**Laboratory high shear granulator, about 10 litres**

**Who needs it**
- Formulation laboratories in food and pharma turn powder and liquid binder into wet granules before production trials. They need production-like results from a few kilograms.

**Process**
- Bowl of at least 10 litres gross; batches of 3 to 7 litres, up to 4 kg of powder.
- Main mixing tool: tip speed to at least 6 m/s, with 35 N m at that speed.
- Lump-breaking chopper: at least 2,500 rpm. Both speeds adjustable.
- No powder in the bearings, no lubricant in the product.

**Place and handling**
- In use, within 1.2 × 1.6 m of floor and 1.6 m high, supply lines aside.
- At most 320 kg; two people roll it between rooms.
- Charging height at most 1.2 m. Granules run into a container up to 600 mm high.

**Cleaning and life**
- Surfaces suited to food contact; the bowl drains fully.
- One operator changes product within an hour, using hand tools.
- Main tool bearings: 15,000 running hours.

**Safety**
- IEC 60204-1; reach distances to ISO 13857, also while discharging.
- The lid stays shut until the tools stand still. Electrics IP54.

**Must connect to**
- 400 V, three phases with neutral and earth, 50 Hz, 16 A; air at 6 bar.
- Removable lid fittings: ISO 2852 clamps, which laboratories stock.

**Business**
- 30 machines a year; works cost under €20,000, with very little special tooling.

**Our shop**
- A general machine builder: welding, machining, sheet work, grinding and printing in house. Suppliers offer moulding, casting, forging, spinning, extrusion, heat treatment, coatings and electronics.

**Design reasoning**

## What a stiff four-kilogram batch asks for

A bore of 280 mm and 196 mm from floor to lid give π × 1.40² × 1.96 = 12.1 litres gross. Seven litres then stand 114 mm deep.

The blades reach a radius of 139 mm, so 6 m/s needs 412 rpm. I choose 480 rpm, which gives 7.0 m/s. A 2.2 kW motor at 1,440 rpm gives 14.6 N m; geared 3:1, that is 43.8 N m, of which I count on 43 at the impeller after the belt's losses.

The other load cases are the belt's pull, a jolt on a door sill, and 20 mbar in the bowl if its vent blinds.

## Where the drives can go

| Choice | Alternative | Why it loses |
|---|---|---|
| Impeller driven from below | Drive on the lid | Lid top at 1,066 mm, plus bearings 148, shaft 60 and motor 325, makes 1,599 mm before anything lifts |
| Toothed belt, 24:72 teeth | Motor directly on the shaft | 35 N m without gearing needs a 5.5 kW four-pole motor, and an inverter to match |
| | Gearmotor | The shaft seal needs its own stiff spindle anyway; a belt set costs less than a gearbox |
| Chopper through the wall, at the far side | Toward the console | Only 26 mm lie between bowl and console; ring and motor need far more |
| Sliding plug as outlet | Flap outside the wall | Leaves a pocket 50 mm wide and 16 mm deep: 31 cm³ of unmixed powder |

The chopper motor therefore stands 360 mm beyond the cabinet. That is the price of clear access from the front.

## Keeping the belt's pull away from the sheet metal

The working pull is 14.6 N m / 30.6 mm = 477 N. I design for twice that, 955 N, to cover tension and peaks. Spindle and motor hang from one 12.7 mm plate. Four 30 mm pillars, 179 mm long, carry the motor plate. As plain cantilevers each sees 955/4 × 179 = 43 N m, or 16 MPa.

The spindle runs in two 6206 bearings 80 mm apart, with the belt 41 mm below the lower one. That bearing carries 955 × 121/80 = 1.44 kN. With a rating of 19.5 kN, its life is (19.5/1.44)³ million turns, about 85,000 hours at 480 rpm. At the drive flats, the ring left between flats and bolt thread sees about 35 MPa in shear.

## Powder at two rotating shafts

A lip seal facing the bowl would run in powder. Instead, a PTFE bush stands 0.2 mm clear of each shaft and air blows through the gap into the bowl. At 6 l/min that is 10⁻⁴ m³/s through 19 mm², or 5 m/s at the impeller, and 8 m/s at the chopper. The lip sits behind the air chamber. At the impeller, a slinger and a drain keep any leak from the bearings; at the chopper, it runs out through a hole underneath.

Bush, spacer, lip and circlip form a cartridge that screws in from inside the bowl, so seals are changed with bowl and motor in place.

The air leaves through a filter sock above the lid. A relief valve opens if the sock blinds.

## A bowl true enough for a one-millimetre gap

The impeller runs 0.5 mm above the floor, set by shims, and 1 mm from the wall. A rolled and welded shell is not that round. So floor, wall and rim are welded first, then turned inside, which leaves a wall of 2.66 mm. Spinning or drawing would need a tool for 30 bowls a year, and would still need turning.

The chopper knives sweep down to 6.5 mm above the blade tips.

## Opening it without meeting the blades

- A spring-locked guard lock holds the lid. A safety timer releases it only after the drives have been idle for 15 s.
- Two toggles, 120° either side of the hinge, squeeze a hollow gasket by 1.5 mm. A one-way torque insert holds the lid partway; fully open, it leans past upright against a stop.
- Bars leave 8 mm slots under the charging port. Under the binder port a second layer crosses them and leaves 12 mm squares, one of which lets the nozzle through.
- The plug moves 70 mm and its face continues the bowl's wall. The port's sill lies 0.5 mm under the floor, so water runs out.
- The chute is 40 mm in bore and ends 198 mm from the barrel's axis. ISO 13857 asks for 120 mm at that opening.

## What thirty a year allows

| Pieces | Material | Process |
|---|---|---|
| Frame | 304 tube, 40 × 40 × 3 | Sawn, welded |
| Skin, door | 304 sheet, 1.9 mm | Laser cut, folded |
| Drive and motor plates | 304, 12.7 mm | Laser cut; seats machined after welding |
| Bowl | 316L | Turned floor, rolled wall, trued together |
| Lid | 316L | Laser-cut disc, turned |
| Impeller | 316L | Investment cast, seats machined |
| Shafts | 316L | Turned, ground; seal lands chromed |
| Knives | 420 | Laser cut, hardened, ground |
| Barrel, chute | PP | Turned, welded |
| Plug, its cap | Acetal | Turned, milled |
| Toggles | 304 | Milled; links laser cut |
| Switchgear plate | Galvanised steel | Laser cut, folded |

Folding asks for open corners and reliefs, which are welded shut on the skin. Casting the impeller needs a mould for its wax patterns, special tooling that I accept here because a solid blank of 278 × 38 mm weighs 18 kg, most of it chips.

Bought: motors, inverters, belt, pulleys, bearings, lip seals, sanitary clamps, guard lock, torque insert, castors, switchgear and air valves.

## Getting it together

1. Weld frame, drive plate and skin; fit the castors.
2. Build the spindle on the bench and lower it through the deck.
3. Fit pulleys, motor, belt and guard through the front hatch.
4. Set the bowl on its pedestal. Three cone-pointed screws draw it down. Screw in the seal cartridge; shim and bolt the impeller.
5. Fit the chopper's empty gland and its motor, then the cartridge and knives from inside.
6. Add discharge, lid, toggles, air set and switchgear; close and test.

## Check against the brief

| Target | Verdict |
|---|---|
| 10 litres gross; 3 to 7 litre batches | Met on volume: 12.1 litres before the impeller's own. Granulation to be tested, above all at 3 litres: they stand 49 mm deep at rest, and the knives sweep from 45 mm up |
| 6 m/s with 35 N m | Met by calculation: 7.0 m/s, 43 N m |
| Chopper 2,500 rpm | Met: 3,000 rpm from its inverter |
| Adjustable speeds | Met: an inverter and a knob for each |
| Powder and lubricant kept apart | To be tested |
| Floor 1.2 × 1.6 m | Met: about 1.05 × 1.37 m with the plug drawn |
| Height 1.6 m | Met: 1.45 m at the vent, about 1.47 m while the lid swings open |
| 320 kg, rolled by two | Estimated at 260 kg; to be weighed and tried |
| Charging at 1.2 m | Met: 1.09 m at the charging port's ferrule |
| Container 600 mm | Met: chute ends at 713 mm |
| Food contact, draining | Materials chosen for it; draining to be tested |
| Product change in an hour | To be tested |
| Bearings 15,000 h | Met for belt load by calculation; the impeller's side and axial loads and the grease life to be tested |
| Reach distances | Met at the chute and the charging port, whose 8 mm slots need 20 mm and have 116 to the hub bolt, and by calculation at the vent and the binder port. Plain 12 mm slots at the binder port would need 100 mm to the knives and have only √(87² + 39²) = 95 mm; the squares need 80. From the cross bars' underside the knives are 81 mm away across their shaft and 39 mm along it: √(81² + 39²) = 90 mm. The cross bars are one more thing to wash. With its tube off, the vent is a round opening of 35 mm, which needs 120 mm; from its ferrule's top the knives are √(129² + 29²) = 132 mm away |
| Lid shut until standstill | To be tested: run-down is estimated at 6 s against the 15 s delay |
| IEC 60204-1, IP54 | To be tested |
| 400 V 16 A, 6 bar air | Met: about 7.5 A estimated; air is regulated to 1.5 bar |
| ISO 2852 fittings | Met at vent, binder port and charging port, whose cap is clamped to a 2.5 inch ferrule because a stopper that pushes in would miss this; missed at the relief valve, which screws in. It must get a clamp ferrule; its place on the lid and the added weight have to be worked out |
| €20,000 | Not costed; belt drive, rolled bowl and folded sheet serve it |

A worn torque insert holds about 11.5 N m against the lid's estimated 10.7. That is too little above a hand, so a second insert must share the load, on a hinge lengthened toward the far side, since the console blocks the near one: worn, the two hold 23 N m, and the lid takes a harder push to shut. How the first gets past the second has to be worked out, as both can only be pressed in from the far end.

Trade-offs I accept:

- The bowl is washed in place. It comes off only for a spindle overhaul, after impeller, chopper and discharge.
- Discharge barrel and cap are a matched pair, because their thread decides where the cap's holes stand.
- Purge air flows whenever the machine is on.

I have yet to draw the second insert and the relief valve's ferrule into the model below. Both hold up its release: the first protects hands, and the brief demands the second.

design.py (build123d, millimetres) builds the pieces and their assembly, and ends with product, the parts list, where each made piece names the folder of its shop programs. Its other words: bodies: what moves as one, the first standing still; joins: how the copies of a body hold; joints: a tree, each at 0 in the pose drawn; stops: copies that meet at the end of a range; loops: pins that close a linkage; couples: gears, screws, belts and cables; followers: pushed along until they touch; order: each copy with the way it comes from, and how far; show: about six seconds of the product at work; slings: cloth or cord fast to two bodies; yearly: how many are made in a year; spec: the ratings, loads, sizes and flows of such a product; drives: what moves each axis; tools: tool points with their payload; harnesses: wires and cables with their ends, holds and runs, cut to length. Part 1 of 7:

FILE: design.py
"""Laboratory high shear mixer granulator: 10 litre bowl, bottom impeller, side chopper, plug discharge, on a mobile cabinet."""

from functools import cache
from math import acos, atan2, cos, degrees, dist, pi, radians, sin, sqrt, tan

from build123d import *
from build123d.topology import SkipClean


# ---------------------------------------------------------------- sizes
# Sheet and plate in stock
SKIN, GALV, SHEET_3, PLATE_5, PLATE_8, PLATE_13 = 1.9, 2.28, 3.04, 4.76, 7.94, 12.7
EDGE_BREAK = 0.4  # ground on the cut edges of large sheets where a hand meets them

# Threads and fits
G18, G18_PITCH, G18_DEPTH, G18_SEAT = 9.73, 0.907, 10, 16  # G1/8 ports
COARSE = {3: 0.5, 4: 0.7, 5: 0.8, 6: 1, 8: 1.25, 10: 1.5, 12: 1.75, G18: G18_PITCH}
TAP_DRILL = {3: 2.5, 4: 3.3, 5: 4.2, 6: 5, 8: 6.8, 10: 8.5, 12: 10.2, G18: 8.8}
DOWEL_PRESS, BUSH_PRESS, KNURL_PRESS, FINE_PITCH, CUTTER_R = 0.02, 0.08, 0.1, 1.5, 3.3
MAGNET_D, MAGNET_T, MAGNET_PRESS = 10, 5, 0.09
DEVICE_HOLE, DEVICE_NOTCH, DEVICE_ACROSS, LOCK_FLATS = 22.5, 3.2, 24.1, 20.1  # 22 hole with its key notch, IEC 60947-5-1; that of a quarter-turn lock has two flats
CLINCH = {4: (5.4, 7.9), 5: (6.4, 8.7)}  # self-clinching nuts: hole, body
CIRCLIP = {30: (31.4, 1.3, 1.2, 3), 42: (44.5, 1.85, 1.75, 4.1), 62: (65, 2.15, 2, 5)}  # DIN 472: groove and its width, ring's thickness and width
SHAFT_NUT, NUT_SLOT = {25: (38, 32, 7), 30: (45, 38, 9)}, (2, 5)  # KM5 and KMK 6: outside, face, height; depth and width of the slots
PLAIN = {4: (4.3, 9, 0.8), 6: (6.4, 12, 1.6), 8: (8.4, 16, 1.6), 10: (10.5, 20, 2)}  # ISO 7089: bore, outside, thickness
WEDGE_WASHER = (13, 25.4, 4)  # under the motor's bolts, whose tips then stay inside its plate

# Purged shaft seals: throttle bush, lantern ring, lip seal and circlip lie in a cartridge, which is screwed in from inside the bowl once its shaft stands
# The lip shuts the air chamber toward the drive; 6 l/min leave through the bush's open gap into the bowl, at 5 m/s on the main shaft and 8 m/s on the chopper's
SEAL_W, SEAL_PRESS, SEAL_SHOULDER, SEAL_STEP, LIP_T, LIP_ROOM, LIP_PRESS = 7, 0.09, 1.5, 2, 1, 2.5, 0.2
LANTERN_L, LANTERN_PLAY, LANTERN_WALL, LANTERN_LAND, LANTERN_GROOVE, LANTERN_HOLE, LANTERN_WAYS = 15, 0.2, 3, 1.5, 1.5, 3, (45, 135, 225, 315)
THROTTLE_L, THROTTLE_GAP, THROTTLE_PRESS, SEAL_ROOM = 7, 0.2, 0.05, 0.5  # the room before the circlip takes a seal 0.2 over its width, and bush and ring 0.1 each
LANTERN_DEPTH = SEAL_SHOULDER + THROTTLE_L + LANTERN_L  # depths are measured from the bowl's inner face, to the back of each part
SEAL_DEPTH = LANTERN_DEPTH + SEAL_W
CARTRIDGE_L, CARTRIDGE_HEAD_L, CARTRIDGE_THREAD_END, CARTRIDGE_PORTS, CARTRIDGE_HEX_H, CARTRIDGE_PLAY = 40, 8, 19, 21, 5, 0.06
CARTRIDGE_OVER, CARTRIDGE_RINGS = (4, 14, 12, 8), (4.5, 36)  # hexagon, head, thread and tail, over the seal's outside; depths of the O-rings on head and tail
SEAT_THREAD, GALLERY_END, SEAT_L = (9, 19.5), 28.5, CARTRIDGE_L + 2
CORD, CORD_ROOM, CORD_GROOVE = 2, 1.5, 2.8  # O-rings of cartridges and gland, squeezed by a quarter

# Cabinet: the operator stands at -x, the rack hangs on the side y = 0
DEPTH, WIDTH, HEIGHT = 700, 880, 1300
SKIRT_Z, DECK_Z, KNEE_Z, RISER_X, SLOPE = 100, 820, 1040, 345, 26
TOP_X = RISER_X + (HEIGHT - KNEE_Z) * tan(radians(SLOPE))
BEND_R, RELIEF, RETURN, TONGUE, REAR_LIP = 3, 0.6, 16, 15, 25
SIDE = [(0, SKIRT_Z), (DEPTH, SKIRT_Z), (DEPTH, HEIGHT), (TOP_X, HEIGHT), (RISER_X, KNEE_Z), (RISER_X, DECK_Z), (0, DECK_Z)]
HATCH_Z, HATCH_W, HATCH_H, HATCH_LAP = 490, 680, 480, 24  # service hatch in the front
HATCH_FIXINGS = [(i * (HATCH_W + HATCH_LAP) / 4, j * (HATCH_H + HATCH_LAP) / 6) for i in range(-2, 3) for j in (-3, -1, 1, 3) if abs(i) == 2 or abs(j) == 3]  # across, and down
HATCH_STUDS = [HATCH_FIXINGS[0], HATCH_FIXINGS[-4]]  # the cover hangs on the two in its upper corners while the screws go in
HATCH_SCREWS = [p for p in HATCH_FIXINGS if p not in HATCH_STUDS]
COVER_GRIPS, BOW_PITCH, BOW_D, BOW_H = (-220, 220), 96, 10, 40
GRIP_SCREWS = [(x, k * BOW_PITCH / 2) for x in COVER_GRIPS for k in (-1, 1)]
COVER_GASKET_T, COVER_SEAL, COVER_SPACER_D = 3, 2, 15  # each screw pulls the cover down onto a spacer in the gasket
DOOR_Z, DOOR_W, DOOR_H, DOOR_D, DOOR_GAP, DOOR_LAP, DOOR_SQUEEZE = 750, 840, 990, 12, 2, 44, 0.8
DOOR_X = DEPTH + DOOR_GAP + DOOR_D
DOOR_PIVOT, DOOR_OPEN, DOOR_HINGE_Z = (DOOR_X + 2, 875), 120, (400, 1100)
KNUCKLE_H, DOOR_EYE_R, DOOR_PIN_D, DOOR_PIN_DEPTH, DOOR_BUSH_D, BUSH_FLANGE = 30, 7, 6, 20, 8, 1
RIB, RIB_WALL, RIB_R, DOOR_RAIL_Y, DOOR_STILES_Y, DOOR_STILE_L = 20, 2, 3, (70, 794), (137, 780), 790  # a frame of tube keeps the door flat on its seal
CHECK_Y, CHECK_Z, CHECK_WAY = (475, 275), 1125, 50  # the door's check rope: its eyes on frame and door, and its way when taut
CHECK_L, CHECK_D, CHECK_EYE, CHECK_LOOP_R = 844, 5, 8, 10
LOCK_Y, LOCK_Z, CAM_L, CAM_W, CAM_RAMP, CAM_LEAD, CAM_TIP_LEAD = 95, (480, 1020), 38, 22, 15, 2.2, 1.1
FAN_AT, OUTLET_AT, FAN_CUT = (540, 330), (540, 900), 125  # x, z on the far side
GRILLE_T, GRILLE_BODY, GRILLE_SCREWS = 4, FAN_CUT - 2, [(i * (FAN_CUT / 2 + 5), j * (FAN_CUT / 2 + 5)) for i in (-1, 1) for j in (-1, 1)]
MAT_W, MAT_T, LOUVRE_T, FAN_D, FAN_DEEP, GRID_PITCH = 118, 12, 1.5, 116, 62, 23
ISOLATOR_AT, REGULATOR_AT, AIR_INLET_AT, HOSE_CLIP_AT = (560, 1150), (120, 560), (280, 550), (30, 380)  # x, z on the far side
HOSE_D, HOSE_FALL, ELBOW_MOUTH = 6, 20, (20, 0, 14)
MAINS_Y, MAINS_Z, BOOT_DROOP, BOOT_L = 100, 185, 35, 130
MAINS_D, BOOT_NECK, BOOT_BEND, BOOT_GRIPS = 12.5, 8, 60, (36, BOOT_L - 8)
MAINS_PLUG_AT, MAINS_PLUG_D = (770, 700), 62  # lies on the floor behind the cabinet

# Frame of square tube
TUBE, TUBE_WALL, TUBE_R = 40, 3, 5
INSET = SKIN + TUBE / 2
FRONT_X, MID_X, REAR_X = INSET, RISER_X + INSET, DEPTH - INSET
SIDES_Y = (INSET, WIDTH - INSET)
POST_END = SKIN + BEND_R
PLATE_TOP = DECK_Z - SKIN
PLATE_UNDER = PLATE_TOP - PLATE_13
BASE_Z, LOW_Z, UPPER_Z, MID_POST_TOP = SKIRT_Z + INSET, 330, PLATE_UNDER - TUBE / 2, 1030
CASTORS = [(x, y) for y in (68, WIDTH - 68) for x in (75, DEPTH - 75)]
CASTOR_TURN, CASTOR_TRAIL, WHEEL_D, WHEEL_W = (165, 200, 180, 180), 28, 75, 30

# Rack on the near side
RACK_X, RACK_W, RACK_Z, RACK_H, RACK_FLOOR, RACK_MOUTH = 559, 188, 1109, 77, 60, 125
RACK_SLOT, RACK_SLOT_L, RACK_PITCH, RACK_BOLTS, RACK_BOLT_H = 26, 56, 61, 134, 88
PEG_H, PEG_PITCH, PEGS, PEG_SPIGOT = 103, 24, 5, 4.8
AIR_X, AIR_Z = 578, 1005  # middle of the two screws under the rack, which carry the air plate

# Control panel: places are (y, distance up the slope)
PANEL_AT, PANEL_W, PANEL_H, PANEL_LAP = (222, 152), 380, 196, 12
PANEL_GASKET_T, PANEL_SEAL, PANEL_SPACER_D = 1.5, 1, 8  # each nut pulls the panel down onto a spacer in the gasket
PANEL_STUDS = [(i * (PANEL_W - PANEL_LAP) / 2, j * (PANEL_H - PANEL_LAP) / 2) for i in (-1, 0, 1) for j in (-1, 1)]
METERS, TIMER_AT = [(320, 211), (192, 211), (192, 157)], (320, 132)
KNOBS, BUTTONS = [(226, 84), (164, 84), (102, 84)], [(195, 114), (133, 114)]
KNOB_SWEEP, KNOB_TICKS = 270, 11
LAMPS = [(54, 80), (54, 108), (54, 136), (84, 158), (118, 158)]
STOP_AT, LABELS = (565, 145), [(140, 266), (62, 266)]

# Bowl
BOWL_X, BOWL_Y, BOWL_R, BOWL_WALL = 176, 740, 140, 2.66
BOWL_OUT = BOWL_R + BOWL_WALL
BOWL_Z, FLOOR_T, CORNER_R = 850, 12, 12
FLOOR_Z = BOWL_Z + FLOOR_T
WALL_Z = FLOOR_Z + CORNER_R
RIM_Z, RIM_T, RIM_R = 1058, 8, 154
FOOT_R, PEDESTAL_R, DECK_SEAL, DECK_GASKET_T, DECK_GASKET_W = 109, 100, 2.7, 4, 7
BOWL_SCREWS, BOWL_SCREW_Z, BOWL_SCREW_L = (90, 210, 330), 836, 16
CONE_SEAT, CONE_TIP, CONE_PILOT, BOWL_DRAW = 9, 2, (3, 6), 0.8  # each screw's point meets a countersink that lies lower, and so draws the bowl down
TRUING, PORT_STOCK = 0.76, 1  # taken off the bowl's seat, floor, wall and rim, and out of its ports, after welding

# Impeller spindle
FLOOR_GAP, TIP_GAP, BLADES, BLADE_RAKE, BLADE_W, BLADE_LEAD, BLADE_LAND, TIP_H = 0.5, 1, 3, 45, 11, 12, 0.6, 38
HUB_R, HUB_TOP, CONE_H, SHOULDER_Z, SHIM = 32, 890, 30, FLOOR_Z + CARTRIDGE_HEX_H + 2, 0.5
HUB_RECESS = 56  # covers the seal cartridge's hexagon
CONE_CORD, CONE_RECESS, CONE_RING, BOLT_RING_SEAT = 2, 1.5, 52, 15  # O-rings under the cone and under its bolt keep the product out of the hub
DOME_D, DOME_H, DOME_FLATS, DOME_COLLAR = 20, 16, 16, 2
HUB_BOLT, CHOPPER_BOLT = (10, CONE_H + 18, 22), (8, 16, 16)  # thread, length, threaded length
SHAFT_D, DRIVE_D, DRIVE_FLATS, PULLEY_BORE = 30, 24, 19, 28
HOUSING_R, HOUSING_FLANGE_R, HOUSING_Z, HOUSING_TOP = 48, 65, 684, 832
BEARING_D, BEARING_W, UPPER_BEARING_Z, LOWER_BEARING_Z = 62, 16, 768, 688  # 6206
COLLAR_Z, COLLAR_H, COLLAR_R = UPPER_BEARING_Z + BEARING_W, 8, 19
CARRIER_TOP, CARRIER_NOSE_R, CARRIER_NOSE_GAP, SEAL_D = 848, 32, 0.15, 42
PURGE_R, PURGE_PORT_Z, PURGE_CROSS_Z, PURGE_WAY = 40, 790, 840, -90
HOUSING_PCD, CARRIER_PCD, PEDESTAL_PCD = 112, 80, 166
AIRWAY, DRAIN_D, CARRIER_WAY, CARRIER_THREAD, CARRIER_GRIP, PURGE_RECESS, PURGE_PLUG_THREAD = 4, 6, 60, 12, 10.5, (8.2, 1.2), 7
DRAIN_Z, DRAIN_AT = COLLAR_Z + COLLAR_H, (220, 720)  # what passes the seals shows at this x, z on the far side
DRIP_Z, DRIP_GAP, DRIP_WALL, DRIP_SEAL, DRIP_SEAL_Z = COLLAR_Z + CIRCLIP[BEARING_D][2], 0.5, 1.5, (60.4, 1), 1.5
PEDESTAL_GRIP, SLINGER_SEAT, SLINGER_H = 18, 32, 8
PEDESTAL_LEAD, PEDESTAL_LAND, PEDESTAL_RELIEF = 3, 5, 0.5  # the land that centres the bowl is too short to wedge when that is lifted askew
KEY_W, KEY_DEPTH, KEY_L, KEY_FROM, PULLEY_THREAD, HUB_THREAD = 8, 4, 40, 15, 24, 20
END_THREAD, END_L, TAB_W, TAB_FLOOR, TAB_T = 25, 12, 5, 10.5, 1.25  # KM5 thread, slotted for a tab washer MB5
NUT_RELIEF, NUT_RELIEF_W = LOWER_BEARING_Z - 1.5, 2.65

# Toothed belt HTD 8M and main motor IEC 100 B5
BELT_PITCH, BELT_L, BELT_W, BELT_BACK, TEETH_SMALL, TEETH_LARGE = 8, 1120, 30, 2.6, 24, 72
PITCH_SMALL, PITCH_LARGE = (BELT_PITCH * n / (2 * pi) for n in (TEETH_SMALL, TEETH_LARGE))
PITCH_LINE, TOOTH_R, TOOTH_SUNK = 0.686, 2.6, 0.8
BELT_FREE = BELT_L - pi * (PITCH_SMALL + PITCH_LARGE)
CENTRES = (BELT_FREE + sqrt(BELT_FREE**2 - 8 * (PITCH_LARGE - PITCH_SMALL) ** 2)) / 4
MOTOR_Y, MOTOR_Z, PULLEY_Z, PULLEY_L, PULLEY_FACE = BOWL_Y - CENTRES, 614, 626, 48, 38
MOTOR_PCD, MOTOR_SPIGOT, MOTOR_FLANGE_T = 215, 180, 14
PILLARS, PILLAR_D, JACK_Y, JACK_H = [(i * 115, j * 125) for j in (-1, 1) for i in (-1, 1)], 30, 82, 14
MOTOR_PLATE_TOP, PILLAR_THREAD = MOTOR_Z + PLATE_13, 26

# Belt guard: a pan hangs round the large pulley, and a hood on the motor plate slides in its window as the belt is taken up
PAN_W, PAN_L, PAN_Y, PAN_Z, PAN_TOP = 212, 294, -43, 598, HOUSING_Z - SHEET_3  # its middle is measured from the impeller's axis
PAN_POSTS, PAN_POST_D, PAN_THREAD, WINDOW_PLAY = [(i * 92, j * 120) for j in (-1, 1) for i in (-1, 1)], 12, 14, 2
HOOD_W, HOOD_H, HOOD_NEAR, HOOD_FAR, HOOD_FOOT, HOOD_FOOT_END = 144, 53, -39, 178, 24, 150  # measured from the motor's axis
HOOD_SCREWS = [(i * (HOOD_W / 2 + 14), y) for y in (56, 135) for i in (-1, 1)]

# Chopper and its motor IEC 80 B5, behind the bowl: stations are measured from the bowl's axis
CHOPPER_Z, CHOPPER_R, CHOPPER_NOSE_D, CHOPPER_BOSS_D, CHOPPER_PCD = 937, 30, 52, 90, 70
BOSS_FACE, GLAND_FACE, RING_FACE, RING_FLOOR, RING_FLANGE = 157, 177, 235, 8, 12
CHOPPER_PORT, GLAND_RING_AT, BOSS_THREAD, WINDOW_D = 166, 150, 10, 8
KNIFE_SEAT, KNIFE_GAP, KNIFE_THREAD, KNIFE_W, KNIFE_BEVEL, KNIFE_LAND, KNIFE_HEEL = 130, 14, 20, 14, 25, 0.3, 13
CHOPPER_SHAFT_D, CHOPPER_SEAL_D, KNIFE_BORE, KNIFE_FLATS = 20, 30, 14, 12
SMALL_PCD, SMALL_SPIGOT, SMALL_FLANGE_T, SMALL_SHAFT_D, SMALL_MOTOR_L = 165, 130, 10, 19, 265
STAY_BOLTS, SOCKET_HOLE = 100, 22
MOTOR_GLAND_AT, CHOPPER_AIR_AT, SENSOR_GLANDS, LOCK_GLAND_AT = (200, 490), (290, 720), [(58, 692), (58, 720)], (88, 705)  # x, z on the far side
BULKHEADS_AT = [AIR_INLET_AT, CHOPPER_AIR_AT, DRAIN_AT]

# Discharge: stations are measured from the bowl's axis toward the front
PORT_D, BARREL_BORE, BARREL_RELIEF, BARREL_D, SPIGOT_D = 50, 52, 52.8, 66, 62
PORT_SUNK, PORT_END, PORT_LEAD = 0.5, BOWL_R - CORNER_R - 1, 1  # its sill lies under the floor, so that the bowl drains
PORT_Z = FLOOR_Z + PORT_D / 2 - PORT_SUNK
SPIGOT_CORD, SPIGOT_CHAMFER, SPIGOT_SHORT = 2, 2.6, 0.1  # O-ring in a triangular groove
SOCKET_FLOOR, PAD_FACE, BARREL_END, CAP_FLOOR, CAP_END = 145, 156, 240, 253, 278
PAD_W, PAD_SCREW, DIMPLE_D, DIMPLE_DEPTH, CAP_D, CAP_THREAD = 84, 150.5, 4.1, 3.5, 74, 62
PLUG_STROKE, PLUG_RING, ROD_D, ROD_TIP, ROD_GROOVE, GUIDE_H = 70, 151, 14, 156, 168, 19
PLUG_SEAL, PLUG_GROOVE, LEDGE_BORE, LEDGE_L = (47.3, 2.62), 3.5, 47, 5  # the ledge keeps the plug in the barrel until that comes off the bowl
BARREL_LEAD, BARREL_LEAD_ANGLE, BARREL_LEAD_R = 2.5, 15, (0.5, 3)  # lead-in for the plug's ring, ISO 3601-2, rounded at mouth and seat
PLUG_LIP = BOWL_R - CORNER_R / 2  # the plug's face follows the bowl's corner this far, and ends in a blunt lip 1.9 high
PLUG_BACK, BAYONET_AT, ROD_END = CAP_FLOOR - LEDGE_L - PLUG_STROKE, CAP_FLOOR + 2.5, CAP_END + 16
CHUTE_AT, CHUTE_ANGLE, CHUTE_L, CHUTE_D, CHUTE_BORE = 167, 37.5, 198, 54, 40  # ISO 13857: a hand stops within 120 of a round opening of 40
BLOCK_SEAT, BLOCK_W, SWITCH_H, SWITCH_AT, SWITCH_GAP = 31, 22, 40, 175, 4
ROD_MAGNET, SENSE_AT, SENSE_FACE, SENSE_SEAT, SENSE_SPOT = 6, 266, 19, 35.5, 21  # the rod's magnet faces a switch in the cap only while the plug is home and locked
TIE_SCREW_H, TIE_SCREW_SEAT, TIE_THREAD, TIE_HOLE, TIE_RECESS = 57, 216.4, 10, 8.4, 17  # one screw ties the block, and the barrel with it, to the pad
CAP_LOCK_Y, CAP_LOCK_THREAD, CAP_LOCK_HOLE, NOTCH_W, NOTCH_DEPTH = -28.5, 10, 4.5, 4.2, 2.8  # a set screw in a notch of the barrel keeps the handle from unscrewing the cap
HANDLE_AT, HANDLE_LEAN, HANDLE_D, HANDLE_SEAT = CAP_END + 6, 20, 8, 5.5
GUIDE_D, GUIDE_L, GUIDE_DEPTH, KEEPER_D, KEEPER_L, BAYONET_D, BAYONET_L = 5, 105, 10, 4, 45, 5, 24
BAYONET_DEPTH, RAMP_FROM, RAMP_RISE, RAMP_R = BAYONET_D + 0.2, 20, 1.8, (6, 12.5)  # the ramps rise from this angle to the through slot
DETENT_WAY, DETENT_AT, DETENT_BALL, DETENT_SEAT, DETENT_FACE, DETENT_L = 135, 268, 3.5, 3, 7.25, 15  # a sprung ball holds the handle locked
TRACK_W, TRACK_DEPTH, TRACK_FROM, TRACK_L = 2.5, 0.8, DETENT_AT - PLUG_STROKE - 3, PLUG_STROKE + 6  # unlocked, it runs in this track and keeps the cross pin in line with its slot

# Lid: places are measured from the bowl's axis
LID_GAP, LID_T = 0.3, 8
LID_Z = RIM_Z + LID_GAP
LID_TOP = LID_Z + LID_T
GASKET_D, GASKET_T, GASKET_BORE, GASKET_SQUEEZE, GASKET_GROOVE = 290, 6, 3.5, 1.5, 5.6
GASKET_SUNK = GASKET_T - GASKET_SQUEEZE - LID_GAP
HINGE_WAY, HINGE_R, HINGE_Z, KNUCKLE_R, HINGE_W, ARM_W, LID_OPEN = 30, 184, 1074, 11, 40, 20, 100
HEEL_L, HEEL_H, SIDE_PLAY = 17, 5, 0.2
HINGE_PIN_D, INSERT_D, INSERT_L, INSERT_GRIP = 8, 16, 42, 40  # a torque insert of 16 N m, 11.5 if a fifth weak and a tenth worn, holds the lid, whose weight gives 10.7 N m
HINGE_CHEEK, HINGE_NOSE_D, HINGE_BUSH_D = (HINGE_W - ARM_W - SIDE_PLAY) / 2, 6, 8  # the nose of its shaft runs in a bush in the other cheek
VENT_AT, BINDER_AT, CHARGE_AT, GRIP_AT, LANCE_OFF = (54, 70), (-27, 49), (-18, -68), (-54, -9), -13
VENT_FLANGE, VENT_NECK, BINDER_FLANGE, BINDER_NECK, CHARGE_FLANGE, CHARGE_NECK, NECK_WALL = 50.5, 38.1, 64, 50.8, 77.5, 63.5, 1.65  # clamp ferrules ISO 2852, 1.5, 2 and 2.5 inch
FERRULE_L, FERRULE_LIP, FERRULE_TAPER, FERRULE_SEAL = 24, 2.85, 20, 1.5
FERRULE_TOP, BEAD_D, BEAD_CIRCLE = LID_TOP + FERRULE_L, 3.2, {VENT_FLANGE: 43.5, BINDER_FLANGE: 56.5, CHARGE_FLANGE: 70.5}
VENT_D, VENT_BORE, VENT_L, ADAPTER_L, ADAPTER_NECK, ADAPTER_BORE = 40, 32, 203, 38, 27, 23
VENT_TOP = FERRULE_TOP + FERRULE_SEAL + VENT_L
CAGE_Z = VENT_TOP + FERRULE_SEAL + ADAPTER_L
CAGE_D, CAGE_BORE, CAGE_L, CAGE_CROWN, CAGE_THREAD, CAGE_SEAT = 50, 42, 116, 4, 44, 11
CAGE_SLOTS, CAGE_SLOT_W, CAGE_CORE = [13 + 9 * k for k in range(11)], 4, 38
SOCK_BORE, SOCK_T, SOCK_L = 34, 1.5, 99  # it stands 2.5 clear of the cage, so that 100 cm2 breathe: the purge of 12 l/min passes at 1.2 m/min
CUFF_L, CUFF_BEAD, CUFF_SQUEEZE, BAND_AT, BAND_W, BAND_T = 13, 0.6, 0.5, 1, 7, 0.6  # a band clamps its cuff behind the bead of the adapter's spigot
RELIEF_VALVE_AT, RELIEF_THREAD, RELIEF_HEX_H, RELIEF_SPIGOT, RELIEF_CAP = (50, 116), 16, 6, 18, (23, 45)  # behind the vent
LID_PORTS = {VENT_AT: VENT_NECK - 2 * NECK_WALL, BINDER_AT: BINDER_NECK - 2 * NECK_WALL, CHARGE_AT: CHARGE_NECK - 2 * NECK_WALL}
GUARD_BAR, GUARD_L = 6, 72
GUARD_ROWS = {CHARGE_AT: (4, 8), BINDER_AT: (2, 12)}  # bars and slot; ISO 13857: a slot of 8 stops a finger within 20, one of 12 within 100
GUARD_BARS = [(x, y + (k - (n - 1) / 2) * (GUARD_BAR + gap)) for (x, y), (n, gap) in GUARD_ROWS.items() for k in range(n)]
CROSS_BARS = [(BINDER_AT[0] + LANCE_OFF + k * (GUARD_BAR + GUARD_ROWS[BINDER_AT][1]) / 2, BINDER_AT[1]) for k in (-1, 1, 3)]  # under the binder port's row; ISO 13857: a square of 12 stops a finger within 80, and the nozzle passes through one
LID_HANDLE, LANCE_BEND, LANCE_D, LANCE_BORE = (12, 14, 18, 72, 66), (72, 22, 90, 22), 6, 4  # bends: straight, radius, angle, straight
NOZZLE_D, NOZZLE_CHAMBER = 1, 7

# Guard lock of the lid, behind the bowl: its origin is on its top and its mounting face, in the plane of the tongue
LID_LOCK_WAY, LID_LOCK_R, LID_LOCK_TOP, LID_LOCK_X = 120, 170, RIM_Z - 4, 2
LID_LOCK_W, LID_LOCK_T, LID_LOCK_L, LID_LOCK_SOCKET, LID_LOCK_SCREWS = 30, 36, 120, 12, (-45, -105)
LATCH_Y, LATCH_W, LATCH_T, LATCH_DEPTH, LATCH_EYE, LATCH_HEAD, LATCH_THREAD = 15, 16, 3, 26, 9, 26, 9
LATCH_TAB_Z, BOLT_Z, BOLT_D, BOLT_L, BOLT_STROKE = LID_Z - LID_LOCK_TOP, -16, 6, 12, 8
LATCH_PLAY = 0.3  # under the bolt, set by feeler with the toggles shut: it can shoot only while the gasket is squeezed 1 or more all round
LATCH_EYE_Z = BOLT_Z + (LATCH_EYE - BOLT_D) / 2 - LATCH_PLAY
LATCH_SCREWS = [(LATCH_Y + k * LATCH_W / 2, LATCH_TAB_Z + PLATE_8 / 2) for k in (-1, 1)]

# Toggle clamps: pins as (radius, height above the rim)
CLAMP_WAYS, CLAMP_W, CLAMP_LUG_W, CLAMP_OPEN, EYE_R = (HINGE_WAY + 240, HINGE_WAY + 120), 12, 24, 70, 4.5
PIVOT_D, LINK_PIN_D, PIN_PLAY, HOOK_FORK, LEVER_FORK, TANG_AT, TANG_W = 5, 4, 0.1, 165, -26.5, -48, 8
HOOK_PIN, TAIL_PIN, KNEE_PIN, LEVER_PIN = (161, -2), (174, -2), (170, -19.6), (166, -32)  # the knee stands 0.7 past centre
WAVE_WASHER, WAVE_SEAT, WAVE_SUNK = (5.3, 10, 0.5), 11, 0.6  # DIN 137 beside each lever keeps the clamp open

# Electrical plate behind the door: places are (y, z)
BOSS_L, BACKPLATE_AT, BACKPLATE_W, BACKPLATE_H = 20, (WIDTH / 2, 680), 700, 760
BACKPLATE_X = MID_X + TUBE / 2 + BOSS_L + GALV
BOSSES = [(y, z) for z in (LOW_Z, UPPER_Z) for y in (105, WIDTH - 105)]
RAILS_Z, RAIL_L, RAIL_H, SCREW_IN = (925, 410), 556, 7.5, 30
DUCTS_Z, FIELD_DUCT_Z, FIELD_DUCT_L, SIGNAL_Y, POWER_Y, UPRIGHT_L = (1035, 815, 495), 325, 296, 140, 740, 750
DUCT_W, DUCT_H, DUCT_WALL, DUCT_GAP, SLOT_W, SLOT_PITCH = 40, 60, 1.5, 2, 10, 20
DUCT_FIXING = (10, 5.5)  # length and width of the screw slots in a duct's floor
MAIN_INVERTER, SMALL_INVERTER, INVERTER_H, INVERTER_BODY, INVERTER_HOLES = (640, 660), (490, 660), 190, 158, 176
BOARD_AT, BOARD_W, BOARD_H, BOARD_T, STANDOFF = (270, 655), 160, 100, 1.6, 12  # Eurocard
BOARD_HOLES = [(i * (BOARD_W / 2 - 5), j * (BOARD_H / 2 - 5)) for i in (-1, 0, 1) for j in (-1, 1)]
BOARD_PITCH, BOARD_ROW, HEADER_H = 5.08, BOARD_H / 2 - 10, 8.6  # pluggable terminals, flush with the edge: the board is changed without loosening a wire
BOARD_TERMINALS = {  # place along the board, upper or lower edge, nets
    "J1": (-40, -1, "+24V GND GUARDS AIR PLUG START STO"), "J2": (22, -1, "RUN MAIN_SET GND MAIN_SPEED LOAD MAIN_FAULT"), "J3": (54, -1, "CHOP_RUN CHOP_SET GND CHOP_SPEED CHOP_FAULT"),
    "J4": (-54, 1, "+10V MAIN_POT CHOP_SET END_POT GND"), "J5": (-22, 1, "PANEL_24V MAIN_SPEED CHOP_SPEED LOAD GND"), "J6": (22, 1, "READY HOLD START RUN"),
    "J7": (54, 1, "PANEL_24V AIR GUARDS RUN FAULT GND")}
FIELD_NETS = {  # what the cores of each field cable carry, and the poles that are left for the supply
    "pressure": "PRESSURE BOWL", "valve": "+24V GND", "main flow": "PRESSURE FLOW", "door": "BARREL_1 DOOR_1 BARREL_2 DOOR_2", "chopper flow": "FLOW AIR",
    "barrel": "LID_1 BARREL_1 LID_2 BARREL_2", "plug": "+24V GND PLUG", "bowl": "+24V GND BOWL", "fan": "+24V GND", "lock": "STOP_1 LID_1 STOP_2 LID_2 ENABLE STO UNLOCK GND",
    "supply": "+24V +24V +24V +24V GND PE"}
POLES = dict(enumerate(((cable, net) for cable, nets in FIELD_NETS.items() for net in nets.split()), 1))
MODULES = {  # place, then width, height and depth, then the upper and the lower terminals
    "Contactor-1": ((690, RAILS_Z[0]), (45, 78, 92), "A1 1 3 5 21", "A2 2 4 6 22"),
    "Contactor-2": ((630, RAILS_Z[0]), (45, 78, 92), "A1 1 3 5 21", "A2 2 4 6 22"),
    "Motor breaker-1": ((570, RAILS_Z[0]), (53, 85, 68), "1 3 5", "2 4 6"),
    "Motor breaker-2": ((510, RAILS_Z[0]), (53, 85, 68), "1 3 5", "2 4 6"),
    "Control breaker-1": ((440, RAILS_Z[0]), (35, 85, 68), "1 3", "2 4"),
    "Power supply-1": ((370, RAILS_Z[0]), (40, 90, 100), "OK PLUS MINUS", "PE L N"),
    "Safety relay-1": ((290, RAILS_Z[0]), (45, 100, 100), "A1 S11 S21 S33 13 37 47", "A2 S12 S22 S34 14 38 48"),
    "Lock timer-1": ((230, RAILS_Z[0]), (23, 100, 100), "A1 B1 17", "A2 B2 18"),
    "Enable relay-1": ((190, RAILS_Z[0]), (23, 100, 100), "A1 13 21", "A2 14 22"),
    "Mains terminals-1": ((680, RAILS_Z[1]), (66, 56, 42), "E1 E2 E3 E4 N2 T3 T2 T1", "E5 E6 E7 PE N L3 L2 L1"),
    "Control terminals-1": ((314, RAILS_Z[1]), (236, 50, 40), *(" ".join(f"{k}{row}" for k in POLES) for row in "AB"))}
EARTH_AT, FRAME_STUDS_Y, DOOR_STUD_AT, PANEL_EARTH, LUG_T = (580, 335), (780, 660), (DOOR_STILES_Y[1], 1130), (380, 90), 1
TOOTHED = {4: (4.3, 8, 0.5), 6: (6.4, 11, 0.7)}  # DIN 6797 A under each earth lug, a plain washer over it: bore, outside, thickness
DOOR_SWITCH_AT, DOOR_SWITCH_X, DOOR_TAB_X, DOOR_MAGNET_D = (76, 560), 704, 676, 20
LOOM_BAR_Y, LOOM_BAR_W, LOOM_AT, LOOM_DEPTH = (26, 620), 20, 125, 110  # behind the control panel
LOOM_TIES_Y, TIE_H = (85, 195, 270, 400, 500), 9.5
CLIPS_Y, CLIP_H, MOTOR_CABLE_D, SENSOR_CABLE_D, LOCK_CABLE_D = (500, 680), 7, 8.5, 4.2, 6.3
MAINS_CLIPS_AT, MAINS_CLIP_H, SENSOR_CLIPS_X, SENSOR_CLIP_Z = [(560, y) for y in (300, 410, 520)], 10, (28, 52, 82), 790

# Air plate inside the near side: places are (x, z) from the middle of its two screws
SOLENOID_AT, MANIFOLD_AT, AIR_HOLES, AIR_PLATE_L = (-10, -170), (10, -310), 28, 350
REGULATOR_PORT, SOLENOID_PORT, FLOW_PORT, DUMP_AT, PORT_UNIT = (56, -10), (34, -10), (23, 17), -29, (22, 50)
HOLDER_PITCH, HOSE_PITCH, VALVE_CLIP_AT, MANIFOLD_CLIP_AT = 140, 10, (62, -120), (-112, -250)
HOSE_HOLDERS_Y = [180 + k * HOLDER_PITCH for k in range(4)]
BANJO_D, BANJO_BORE, BANJO_H = 18, 12, 18
MANIFOLD_PORTS, MANIFOLD_L, MANIFOLD_H, MANIFOLD_T = (-28, 0, 28), 96, 40, 25
GALLERY_D, GALLERY_L, GALLERY_Z, BRANCH_D = 8, 80, -10, 5

UP, DOWN, FRONT, REAR, NEAR, FAR = (0, 0, 1), (0, 0, -1), (-1, 0, 0), (1, 0, 0), (0, -1, 0), (0, 1, 0)
ON_BASE = (Align.CENTER, Align.CENTER, Align.MIN)


# ---------------------------------------------------------------- sketches and features
def at(point, way=UP, x=None):
    """The place of a piece whose own z points along way."""
    return Plane(origin=point, x_dir=x or ((0, 1, 0) if abs(way[0]) > 0.99 else (1, 0, 0)), z_dir=way).location


def polar(r, angle):
    return r * cos(radians(angle)), r * sin(radians(angle))


def swung(point, angle, about=(0, 0)):
    u, v = polar(dist(point, about), degrees(atan2(point[1] - about[1], point[0] - about[0])) + angle)
    return about[0] + u, about[1] + v


def circle_of(d, n, z=0, start=45):
    return [(*polar(d / 2, start + 360 * k / n), z) for k in range(n)]


def outline(points, plane=Plane.XZ):
    """A closed outline; a third number rounds that corner."""
    with BuildSketch() as sketch:
        Polygon(*[p[:2] for p in points], align=None)
        for p in points:
            if len(p) > 2:
                fillet(sketch.vertices().sort_by_distance((p[0], p[1], 0))[0], p[2])
    return plane * sketch.sketch


def rounded(w, h, r, plane=Plane.XY):
    with BuildSketch() as sketch:
        RectangleRounded(w, h, r)
    return plane * sketch.sketch


def slot(a, b, width, plane=Plane.XY):
    with BuildSketch() as sketch:
        SlotCenterPoint(((a[0] + b[0]) / 2, (a[1] + b[1]) / 2), b, width)
    return plane * sketch.sketch


def two_flats(d, across, plane=Plane.XY):
    with BuildSketch() as sketch:
        Circle(d / 2)
        Rectangle(d, across, mode=Mode.INTERSECT)
    return plane * sketch.sketch


def hexagon(across, z=0):
    with BuildSketch(Plane.XY.offset(z)) as sketch:
        RegularPolygon(across / 2, 6, major_radius=False)
    return sketch.sketch


def device_hole(plane=Plane.XY):
    with BuildSketch() as sketch:
        Circle(DEVICE_HOLE / 2)
        Rectangle(DEVICE_NOTCH, DEVICE_ACROSS - DEVICE_HOLE / 2, align=(Align.CENTER, Align.MIN))
    return plane * sketch.sketch


def beside(points, t, closed=False):
    """The line that runs t to the left of the given one."""
    corners, out = [Vector(*p) for p in points], []
    for k, p in enumerate(corners):
        ways = [(p - corners[k - 1]).normalized()] if closed or k else []
        ways += [(corners[(k + 1) % len(corners)] - p).normalized()] if closed or k < len(corners) - 1 else []
        a, b = (Vector(-w.Y, w.X) for w in (ways[0], ways[-1]))
        q = p + (a + b) * (t / (1 + a.dot(b)))
        out.append((q.X, q.Y))
    return out


def folded(points, t, r, plane=Plane.XZ):
    """The section of a folded sheet: one face runs through the points, the metal lies to their left."""
    near, far = list(points), beside(points, t)
    for k in range(1, len(points) - 1):
        a, b, c = (Vector(*p) for p in points[k - 1 : k + 2])
        left = (b - a).cross(c - b).Z > 0
        near[k], far[k] = (*near[k], r + t * left), (*far[k], r + t * (not left))
    return outline(near + far[::-1], plane)


def boss(d, length, *places, way=UP, mode=Mode.ADD):
    with Locations(*[Plane(origin=p, z_dir=way).location for p in places or [(0, 0, 0)]]):
        Cylinder(d / 2, length, align=ON_BASE, mode=mode)


def drill(d, depth, *places, way=UP):
    boss(d, depth, *places, way=way, mode=Mode.SUBTRACT)


def tap(size, depth, *places, way=UP):
    """A blind thread, and its core hole two pitches deeper."""
    drill(size, depth, *places, way=way)
    drill(TAP_DRILL[size], depth + 2 * COARSE[size], *places, way=way)


def countersink(d, mouth, way):
    """Ninety degrees; way leads into the piece."""
    with Locations(Plane(origin=mouth, z_dir=way).location):
        Cone(d / 2, 0, d / 2, align=ON_BASE, mode=Mode.SUBTRACT)


def air_port(mouth, way):
    """G1/8 port with its spot face; way leads into the piece."""
    tap(G18, G18_DEPTH, mouth, way=way)
    drill(G18_SEAT, 2, mouth, way=-Vector(way))


def block(w, h, length, *places, mode=Mode.ADD):
    with Locations(*places or [(0, 0, 0)]):
        Box(w, h, length, align=ON_BASE, mode=mode)


def pocket(w, h, length, *places):
    block(w, h, length, *places, mode=Mode.SUBTRACT)


def turn(*points, base=0, mode=Mode.ADD):
    """Revolves a half section of (radius, z) about z; the station base becomes the piece's origin."""
    revolve(outline([(p[0], p[1] - base, *p[2:]) for p in points]), Axis.Z, mode=mode)


def groove(root, outside, z, width):
    turn((root / 2, z), (outside / 2, z), (outside / 2, z + width), (root / 2, z + width), mode=Mode.SUBTRACT)


def thread_relief(d, pitch, z, inside=False):
    """Run-out groove DIN 76, two pitches wide, from z upward."""
    groove(d - round(1.55 * pitch, 1), d + 0.5 * inside, z, 2 * pitch)


def bent_rod(d, first, radius, angle, last, bore=0):
    """A rod or tube that rises along z and bends toward +x."""
    with BuildSketch() as section:
        Circle(d / 2)
        if bore:
            Circle(bore / 2, mode=Mode.SUBTRACT)
    centre = Axis((radius, 0, first), FAR)
    knee = Pos(0, 0, first) * section.sketch
    extrude(section.sketch, first)
    revolve(knee, centre, angle)
    extrude(knee.rotate(centre, angle), last)


def tray(profile, depth, cut_back=None):
    """A skin panel in the plane y = 0, with each edge folded toward +y; cut_back shortens the flanges of an inside corner."""
    edge_r = BEND_R + SKIN
    web, inner = beside(profile, edge_r, True), beside(profile, SKIN, True)
    extrude(outline(web), -SKIN)
    with BuildSketch() as bend:
        with Locations((0, edge_r)):
            Circle(edge_r)
            Circle(BEND_R, mode=Mode.SUBTRACT)
        Rectangle(edge_r, edge_r, align=Align.MIN, mode=Mode.INTERSECT)
    for k in range(len(profile)):
        a, b, c, d = (Vector(p[0], 0, p[1]) for line in (web, inner) for p in (line[k], line[(k + 1) % len(line)]))
        way = (b - a).normalized()
        across = Plane(origin=a, x_dir=(way.Z, 0, -way.X), z_dir=way)
        start, end = (cut_back or {}).get(k, (0, 0))
        length = (b - a).length
        first, last = start or (c - a).dot(way) + 0.2, length - end if end else (d - a).dot(way) - 0.2
        start, end = start or RELIEF, end or RELIEF
        extrude(across.offset(start) * bend.sketch, length - start - end)
        extrude(outline([(BEND_R, edge_r), (edge_r, edge_r), (edge_r, depth), (BEND_R, depth)], across.offset(first)), last - first)


def dressed_plate(sheet):
    """A flat plate with its rim broken on both faces."""
    with BuildPart() as part:
        add(sheet)
        chamfer([edge for face in part.faces().filter_by(Axis.Z) for edge in face.outer_wire().edges()], EDGE_BREAK)
    return part.part


def dressed_skin(sheet, outward):
    """An upright skin with its skirt broken outside, and the rim of its large opening on both faces."""
    with BuildPart() as part:
        add(sheet)
        inside, outside = part.faces().filter_by(Axis.X).sort_by(SortBy.AREA)[-2:].sort_by(Axis((0, 0, 0), outward))
        rims = [edge for face in (inside, outside) for edge in face.inner_wires().sort_by(SortBy.LENGTH)[-1].edges()]
        chamfer([*rims, outside.edges().sort_by(Axis.Z)[0]], EDGE_BREAK)
    return part.part


# ---------------------------------------------------------------- standard parts
CAP_HEAD = {4: (7, 3), 5: (8.5, 4), 6: (10, 5), 8: (13, 6), 10: (16, 8)}  # ISO 4762: head, key
BUTTON_HEAD = {3: (5.7, 1.65, 2), 4: (7.6, 2.2, 2.5), 5: (9.5, 2.75, 3), 6: (10.5, 3.3, 4), 8: (14, 4.4, 5)}  # ISO 7380: head, height, key
HEXAGON = {4: (7, 2.8, 3.2), 5: (8, 3.5, 4.7), 6: (10, 4, 5.2), 8: (13, 5.3, 6.8), 10: (16, 6.4, 8.4), 12: (18, 7.5, 10.8)}  # flats, bolt head, nut


@cache
def make_cap_screw(d, length):
    head, key = CAP_HEAD[d]
    with BuildPart() as part:
        turn((0, -length), (d / 2 - 0.5, -length), (d / 2, 0.5 - length), (d / 2, 0), (head / 2, 0), (head / 2, d, d / 10), (0, d))
        extrude(hexagon(key, d), -0.55 * d, mode=Mode.SUBTRACT)
    return part.part


@cache
def make_button_screw(d, length):
    head, high, key = BUTTON_HEAD[d]
    with BuildPart() as part:
        turn((0, -length), (d / 2, -length), (d / 2, 0), (head / 2, 0), (head / 2, 0.15 * high), (0.36 * head, high, d / 4), (0, high))
        extrude(hexagon(key, high), -0.6 * high, mode=Mode.SUBTRACT)
    return part.part


@cache
def make_set_screw(d, length):
    with BuildPart() as part:
        boss(d, length, way=DOWN)
        extrude(hexagon(d / 2), -0.4 * length, mode=Mode.SUBTRACT)
    return part.part


@cache
def make_dog_screw():
    """DIN 561 M6 x 14."""
    with BuildPart() as part:
        extrude(hexagon(8), 5)
        turn((0, -14), (2, -14, 0.3), (2, -10.75), (3, -10.25), (3, 0), (0, 0))
    return part.part


@cache
def make_cone_screw():
    """DIN 564 M8."""
    with BuildPart() as part:
        extrude(hexagon(10), 6)
        turn((0, -BOWL_SCREW_L), (CONE_TIP / 2, -BOWL_SCREW_L), (4, 4 - CONE_TIP / 2 - BOWL_SCREW_L), (4, 0), (0, 0))
    return part.part


@cache
def make_bolt(d, length):
    with BuildPart() as part:
        extrude(hexagon(HEXAGON[d][0]), HEXAGON[d][1])
        boss(d, length, way=DOWN)
    return part.part


@cache
def make_nut(d, across=None, high=None):
    with BuildPart() as part:
        extrude(hexagon(across or HEXAGON[d][0]), high or HEXAGON[d][2])
        drill(d, high or HEXAGON[d][2])
    return part.part


@cache
def make_lock_nut(d):
    """ISO 7040."""
    high = HEXAGON[d][2] + 0.3 * d
    with BuildPart() as part:
        add(make_nut(d))
        add(make_ring(d, 0.9 * HEXAGON[d][0], high))
    return part.part


@cache
def make_dome_nut(d):
    r = 0.475 * HEXAGON[d][0]
    with BuildPart() as part:
        extrude(hexagon(HEXAGON[d][0]), 0.8 * d)
        turn((0, 0), (r, 0), (r, 2 * d, r - 0.3), (0, 2 * d))
        drill(d, 1.2 * d)
    return part.part


@cache
def make_ring(bore, outside, high):
    """Washers, bearing rings, spacers and flat gaskets."""
    with BuildPart() as part:
        boss(outside, high)
        drill(bore, high)
    return part.part


@cache
def make_clinch_nut(d):
    hole, body = CLINCH[d]
    with BuildPart() as part:
        turn((d / 2, -0.9), (hole / 2, -0.9), (hole / 2, 0), (body / 2, 0), (body / 2, 2), (d / 2, 2))
    return part.part


@cache
def make_toothed_washer(d):
    bore, outside, t = TOOTHED[d]
    with BuildPart() as part:
        add(make_ring(bore, outside, t))
        with PolarLocations(outside / 2, 8):
            Box(0.2 * outside, 0.15 * outside, t, align=ON_BASE, mode=Mode.SUBTRACT)
    return part.part


@cache
def make_pin(d, length):
    with BuildPart() as part:
        boss(d, length)
        chamfer(part.edges().filter_by(GeomType.CIRCLE), 0.3)
    return part.part


def make_o_ring(bore, cord):
    with BuildPart() as part:
        Torus((bore + cord) / 2, cord / 2)
    return part.part


@cache
def make_key(w, h, length):
    """Parallel key DIN 6885 A, along z, standing on x = 0."""
    with BuildPart() as part:
        extrude(slot((0, w / 2), (0, length - w / 2), w, Plane.YZ), h)
    return part.part


def key_seat(w, floor, z, length):
    extrude(slot((0, z + w / 2), (0, z + length - w / 2), w, Plane.YZ.offset(floor)), 2 * w, mode=Mode.SUBTRACT)


@cache
def make_seal_case(shaft, outside):
    return make_ring(shaft + 2 * LIP_ROOM, outside + SEAL_PRESS, SEAL_W)


@cache
def make_seal_lip(shaft):
    """Drawn free: the shaft stretches it. It points to +z, toward the air chamber, whose pressure shuts it."""
    tip, root = shaft / 2 - LIP_PRESS, shaft / 2 + LIP_ROOM
    with BuildPart() as part:
        turn((root, 0.5), (root, 0.5 + 1.5 * LIP_T), (tip + LIP_T, 4.4), (tip + LIP_T, SEAL_W), (tip, SEAL_W), (tip, 4))
    return part.part


def make_circlip(bore):
    outside, _, t, wide = CIRCLIP[bore]
    with BuildPart() as part:
        add(make_ring(outside - 2 * wide, outside, t))
        pocket(bore / 2, bore / 5, t, (bore / 2, 0, 0))
    return part.part


def circlip_groove(bore, z, way=1):
    """DIN 472, from the face at z that the ring holds."""
    outside, width = CIRCLIP[bore][:2]
    groove(bore - 1, outside, z - width * (way < 0), width)


def make_shaft_nut(d):
    outside, face, high = SHAFT_NUT[d]
    with BuildPart() as part:
        turn((d / 2, 0), (outside / 2, 0), (outside / 2, high - 2), (face / 2, high), (d / 2, high))
        with PolarLocations(outside / 2, 4):
            Box(2 * NUT_SLOT[0], NUT_SLOT[1], high, align=ON_BASE, mode=Mode.SUBTRACT)
    return part.part


def make_tab_washer():
    """MB5: its tongue lies in the shaft's slot, and one tab is bent down into a slot of the nut."""
    outside, face, _ = SHAFT_NUT[END_THREAD]
    root, tongue = outside / 2 - NUT_SLOT[0] + 0.1, TAB_FLOOR + 0.1
    with BuildPart() as part:
        with BuildSketch():
            Circle(face / 2 + 0.5)
            with PolarLocations(root, 12, 360 / 13, 360 * 12 / 13):
                Rectangle(8, TAB_W - 1)
            Circle(END_THREAD / 2 + 0.05, mode=Mode.SUBTRACT)
        extrude(amount=TAB_T)
        extrude(folded([(tongue, 0), (root, 0), (root, -5)], TAB_T, 0.5), TAB_W / 2 - 0.05, both=True)
    return part.part


@cache
def make_gland(thread, cable):
    with BuildPart() as part:
        boss(thread, 8, way=DOWN)
        extrude(hexagon(thread + 4), 4)
        turn((0, 4), (thread / 2 + 2, 4), (thread / 2 + 2, 22, 3), (0, 22))
        drill(cable, 30, (0, 0, -8))
    return part.part

def make_push_in():
    """Straight push-in fitting, G1/8 for a 6 mm tube."""
    with BuildPart() as part:
        boss(G18, 5, way=DOWN)
        extrude(hexagon(13), 8)
        boss(11, 16)
        drill(4, 21, (0, 0, -5))
    return part.part


def make_push_in_elbow():
    """Swivel elbow, G1/8 for a 6 mm tube; its mouth looks along +x."""
    reach, _, high = ELBOW_MOUTH
    with BuildPart() as part:
        boss(G18, 5, way=DOWN)
        extrude(hexagon(13), 6)
        turn((0, 6), (6, 6), (6, high + 9, 3), (0, high + 9))
        boss(11, reach, (0, 0, high), way=REAR)
        drill(5, high + 7.5, (0, 0, -5))
        drill(AIRWAY, reach, (0, 0, high), way=REAR)
    return part.part


def make_bulkhead():
    """Push-in bulkhead elbow, M14 x 1; the outer mouth looks along +x."""
    with BuildPart() as part:
        boss(14, 18, way=DOWN)
        extrude(hexagon(17), 5)
        turn((0, 5), (7.5, 5), (7.5, 28, 4), (0, 28))
        boss(14, 24, (0, 0, 18), way=REAR)
        drill(5, 38, (0, 0, -18))
        drill(4, 24, (0, 0, 18), way=REAR)
    return part.part


# ---------------------------------------------------------------- frame
def square_tube(length, size=TUBE, wall=TUBE_WALL, r=TUBE_R):
    extrude(rounded(size, size, r), length)
    extrude(rounded(size - 2 * wall, size - 2 * wall, r - wall), length, mode=Mode.SUBTRACT)


def make_tube(length, *section):
    with BuildPart() as part:
        square_tube(length, *section)
    return part.part


def make_front_post():
    return make_tube(DECK_Z - SKIRT_Z - 2 * POST_END)


def make_rear_post():
    return make_tube(HEIGHT - SKIRT_Z - 2 * POST_END)


def make_middle_post():
    return make_tube(MID_POST_TOP - BASE_Z - TUBE / 2)


def make_base_rail():
    return make_tube(REAR_X - FRONT_X - TUBE)


def make_cross_rail():
    return make_tube(WIDTH - 2 * INSET - TUBE)


def make_deck_rail():
    return make_tube(MID_X - FRONT_X - TUBE)


STAY_HOLES = [(-TUBE / 2, 0, BOWL_X - FRONT_X - TUBE / 2 + k * STAY_BOLTS / 2) for k in (-1, 1)]


def make_stay_rail():
    """The far deck rail. The chopper stay is bolted to its outer wall; nuts and socket go in through the inner one."""
    with BuildPart() as part:
        square_tube(MID_X - FRONT_X - TUBE)
        drill(9, TUBE, *STAY_HOLES, way=REAR)
        drill(SOCKET_HOLE, TUBE_WALL, *STAY_HOLES, way=REAR)
    return part.part


def make_castor_pad():
    with BuildPart() as part:
        extrude(rounded(2 * (CASTORS[0][0] - SKIN - TUBE), 2 * (CASTORS[0][1] - SKIN - TUBE), 6), PLATE_13)
        drill(12, PLATE_13)  # M12
    return part.part


def make_drive_plate():
    """Lies on the two upper cross rails; its origin is on the impeller's axis."""
    x0, x1, y0, y1 = FRONT_X - BOWL_X, MID_X - BOWL_X, 50 - BOWL_Y, WIDTH - 44 - BOWL_Y
    with BuildPart() as part:
        extrude(outline([(x0, y0, 6), (x1, y0, 6), (x1, y1, 6), (110, y1), (90, y1 + 20), (-90, y1 + 20), (-110, y1), (x0, y1, 6)], Plane.XY), PLATE_13)
        drill(2 * HOUSING_R, PLATE_13)
        drill(8, PLATE_13, *circle_of(HOUSING_PCD, 4))  # M8
        drill(10, PLATE_13, *circle_of(PEDESTAL_PCD, 4))  # M10
        drill(26, PLATE_13, (PEDESTAL_PCD / 2, 0, 0))
    return part.part


def make_motor_pillar():
    with BuildPart() as part:
        boss(PILLAR_D, PLATE_UNDER - MOTOR_PLATE_TOP)
        drill(10, PILLAR_THREAD)  # M10
        drill(8.5, PILLAR_THREAD + 5)
    return part.part


def make_plate_boss():
    return make_ring(6, 16, BOSS_L)  # M6


# ---------------------------------------------------------------- skin
CONSOLE = Plane(origin=(RISER_X, 0, KNEE_Z), x_dir=NEAR, z_dir=(-cos(radians(SLOPE)), 0, sin(radians(SLOPE))))


def on_console(place, out=0):
    return CONSOLE.location * Pos(-place[0], place[1], out)


def side_panel():
    """At the inside corner the folds stop short, and a tongue of the deck fills the notch"""
    edge_r = BEND_R + SKIN
    tray(SIDE, RETURN, {4: (0, edge_r + RELIEF), 5: (TONGUE + edge_r, 0)})
    x0, x1 = RISER_X - TONGUE + 2, RISER_X + edge_r
    extrude(outline([(x0, DECK_Z - edge_r), (x1, DECK_Z - edge_r), (x1, PLATE_TOP), (x0, PLATE_TOP)]), -SKIN)


def make_near_side():
    with BuildPart() as part:
        side_panel()
        drill(9, SKIN, *[(x + k * RACK_BOLTS / 2, 0, z) for x, z in ((RACK_X, RACK_Z + RACK_BOLT_H), (AIR_X, AIR_Z)) for k in (-1, 1)], way=FAR)
    return part.part


def make_far_side():
    """Carries the services"""
    with BuildPart() as part:
        side_panel()
        for x, z in (FAN_AT, OUTLET_AT):
            pocket(FAN_CUT, 2 * SKIN, FAN_CUT, (x, 0, z - FAN_CUT / 2))
            drill(CLINCH[4][0], SKIN, *[(x + u, 0, z + v) for u, v in GRILLE_SCREWS], way=FAR)
        stay = [(BOWL_X + k * STAY_BOLTS / 2, UPPER_Z) for k in (-1, 1)]
        regulator = [(REGULATOR_AT[0] + k * AIR_HOLES / 2, REGULATOR_AT[1]) for k in (-1, 1)]
        for d, places in ((14.5, BULKHEADS_AT), (20.5, [MOTOR_GLAND_AT]), (12.5, [*SENSOR_GLANDS, LOCK_GLAND_AT]), (9, stay), (CLINCH[4][0], regulator)):
            drill(d, SKIN, *[(x, 0, z) for x, z in places], way=FAR)
        extrude(device_hole(Plane(at((ISOLATOR_AT[0], 0, ISOLATOR_AT[1]), FAR))), SKIN, mode=Mode.SUBTRACT)
        mirror(about=Plane.XZ, mode=Mode.REPLACE)
    return part.part
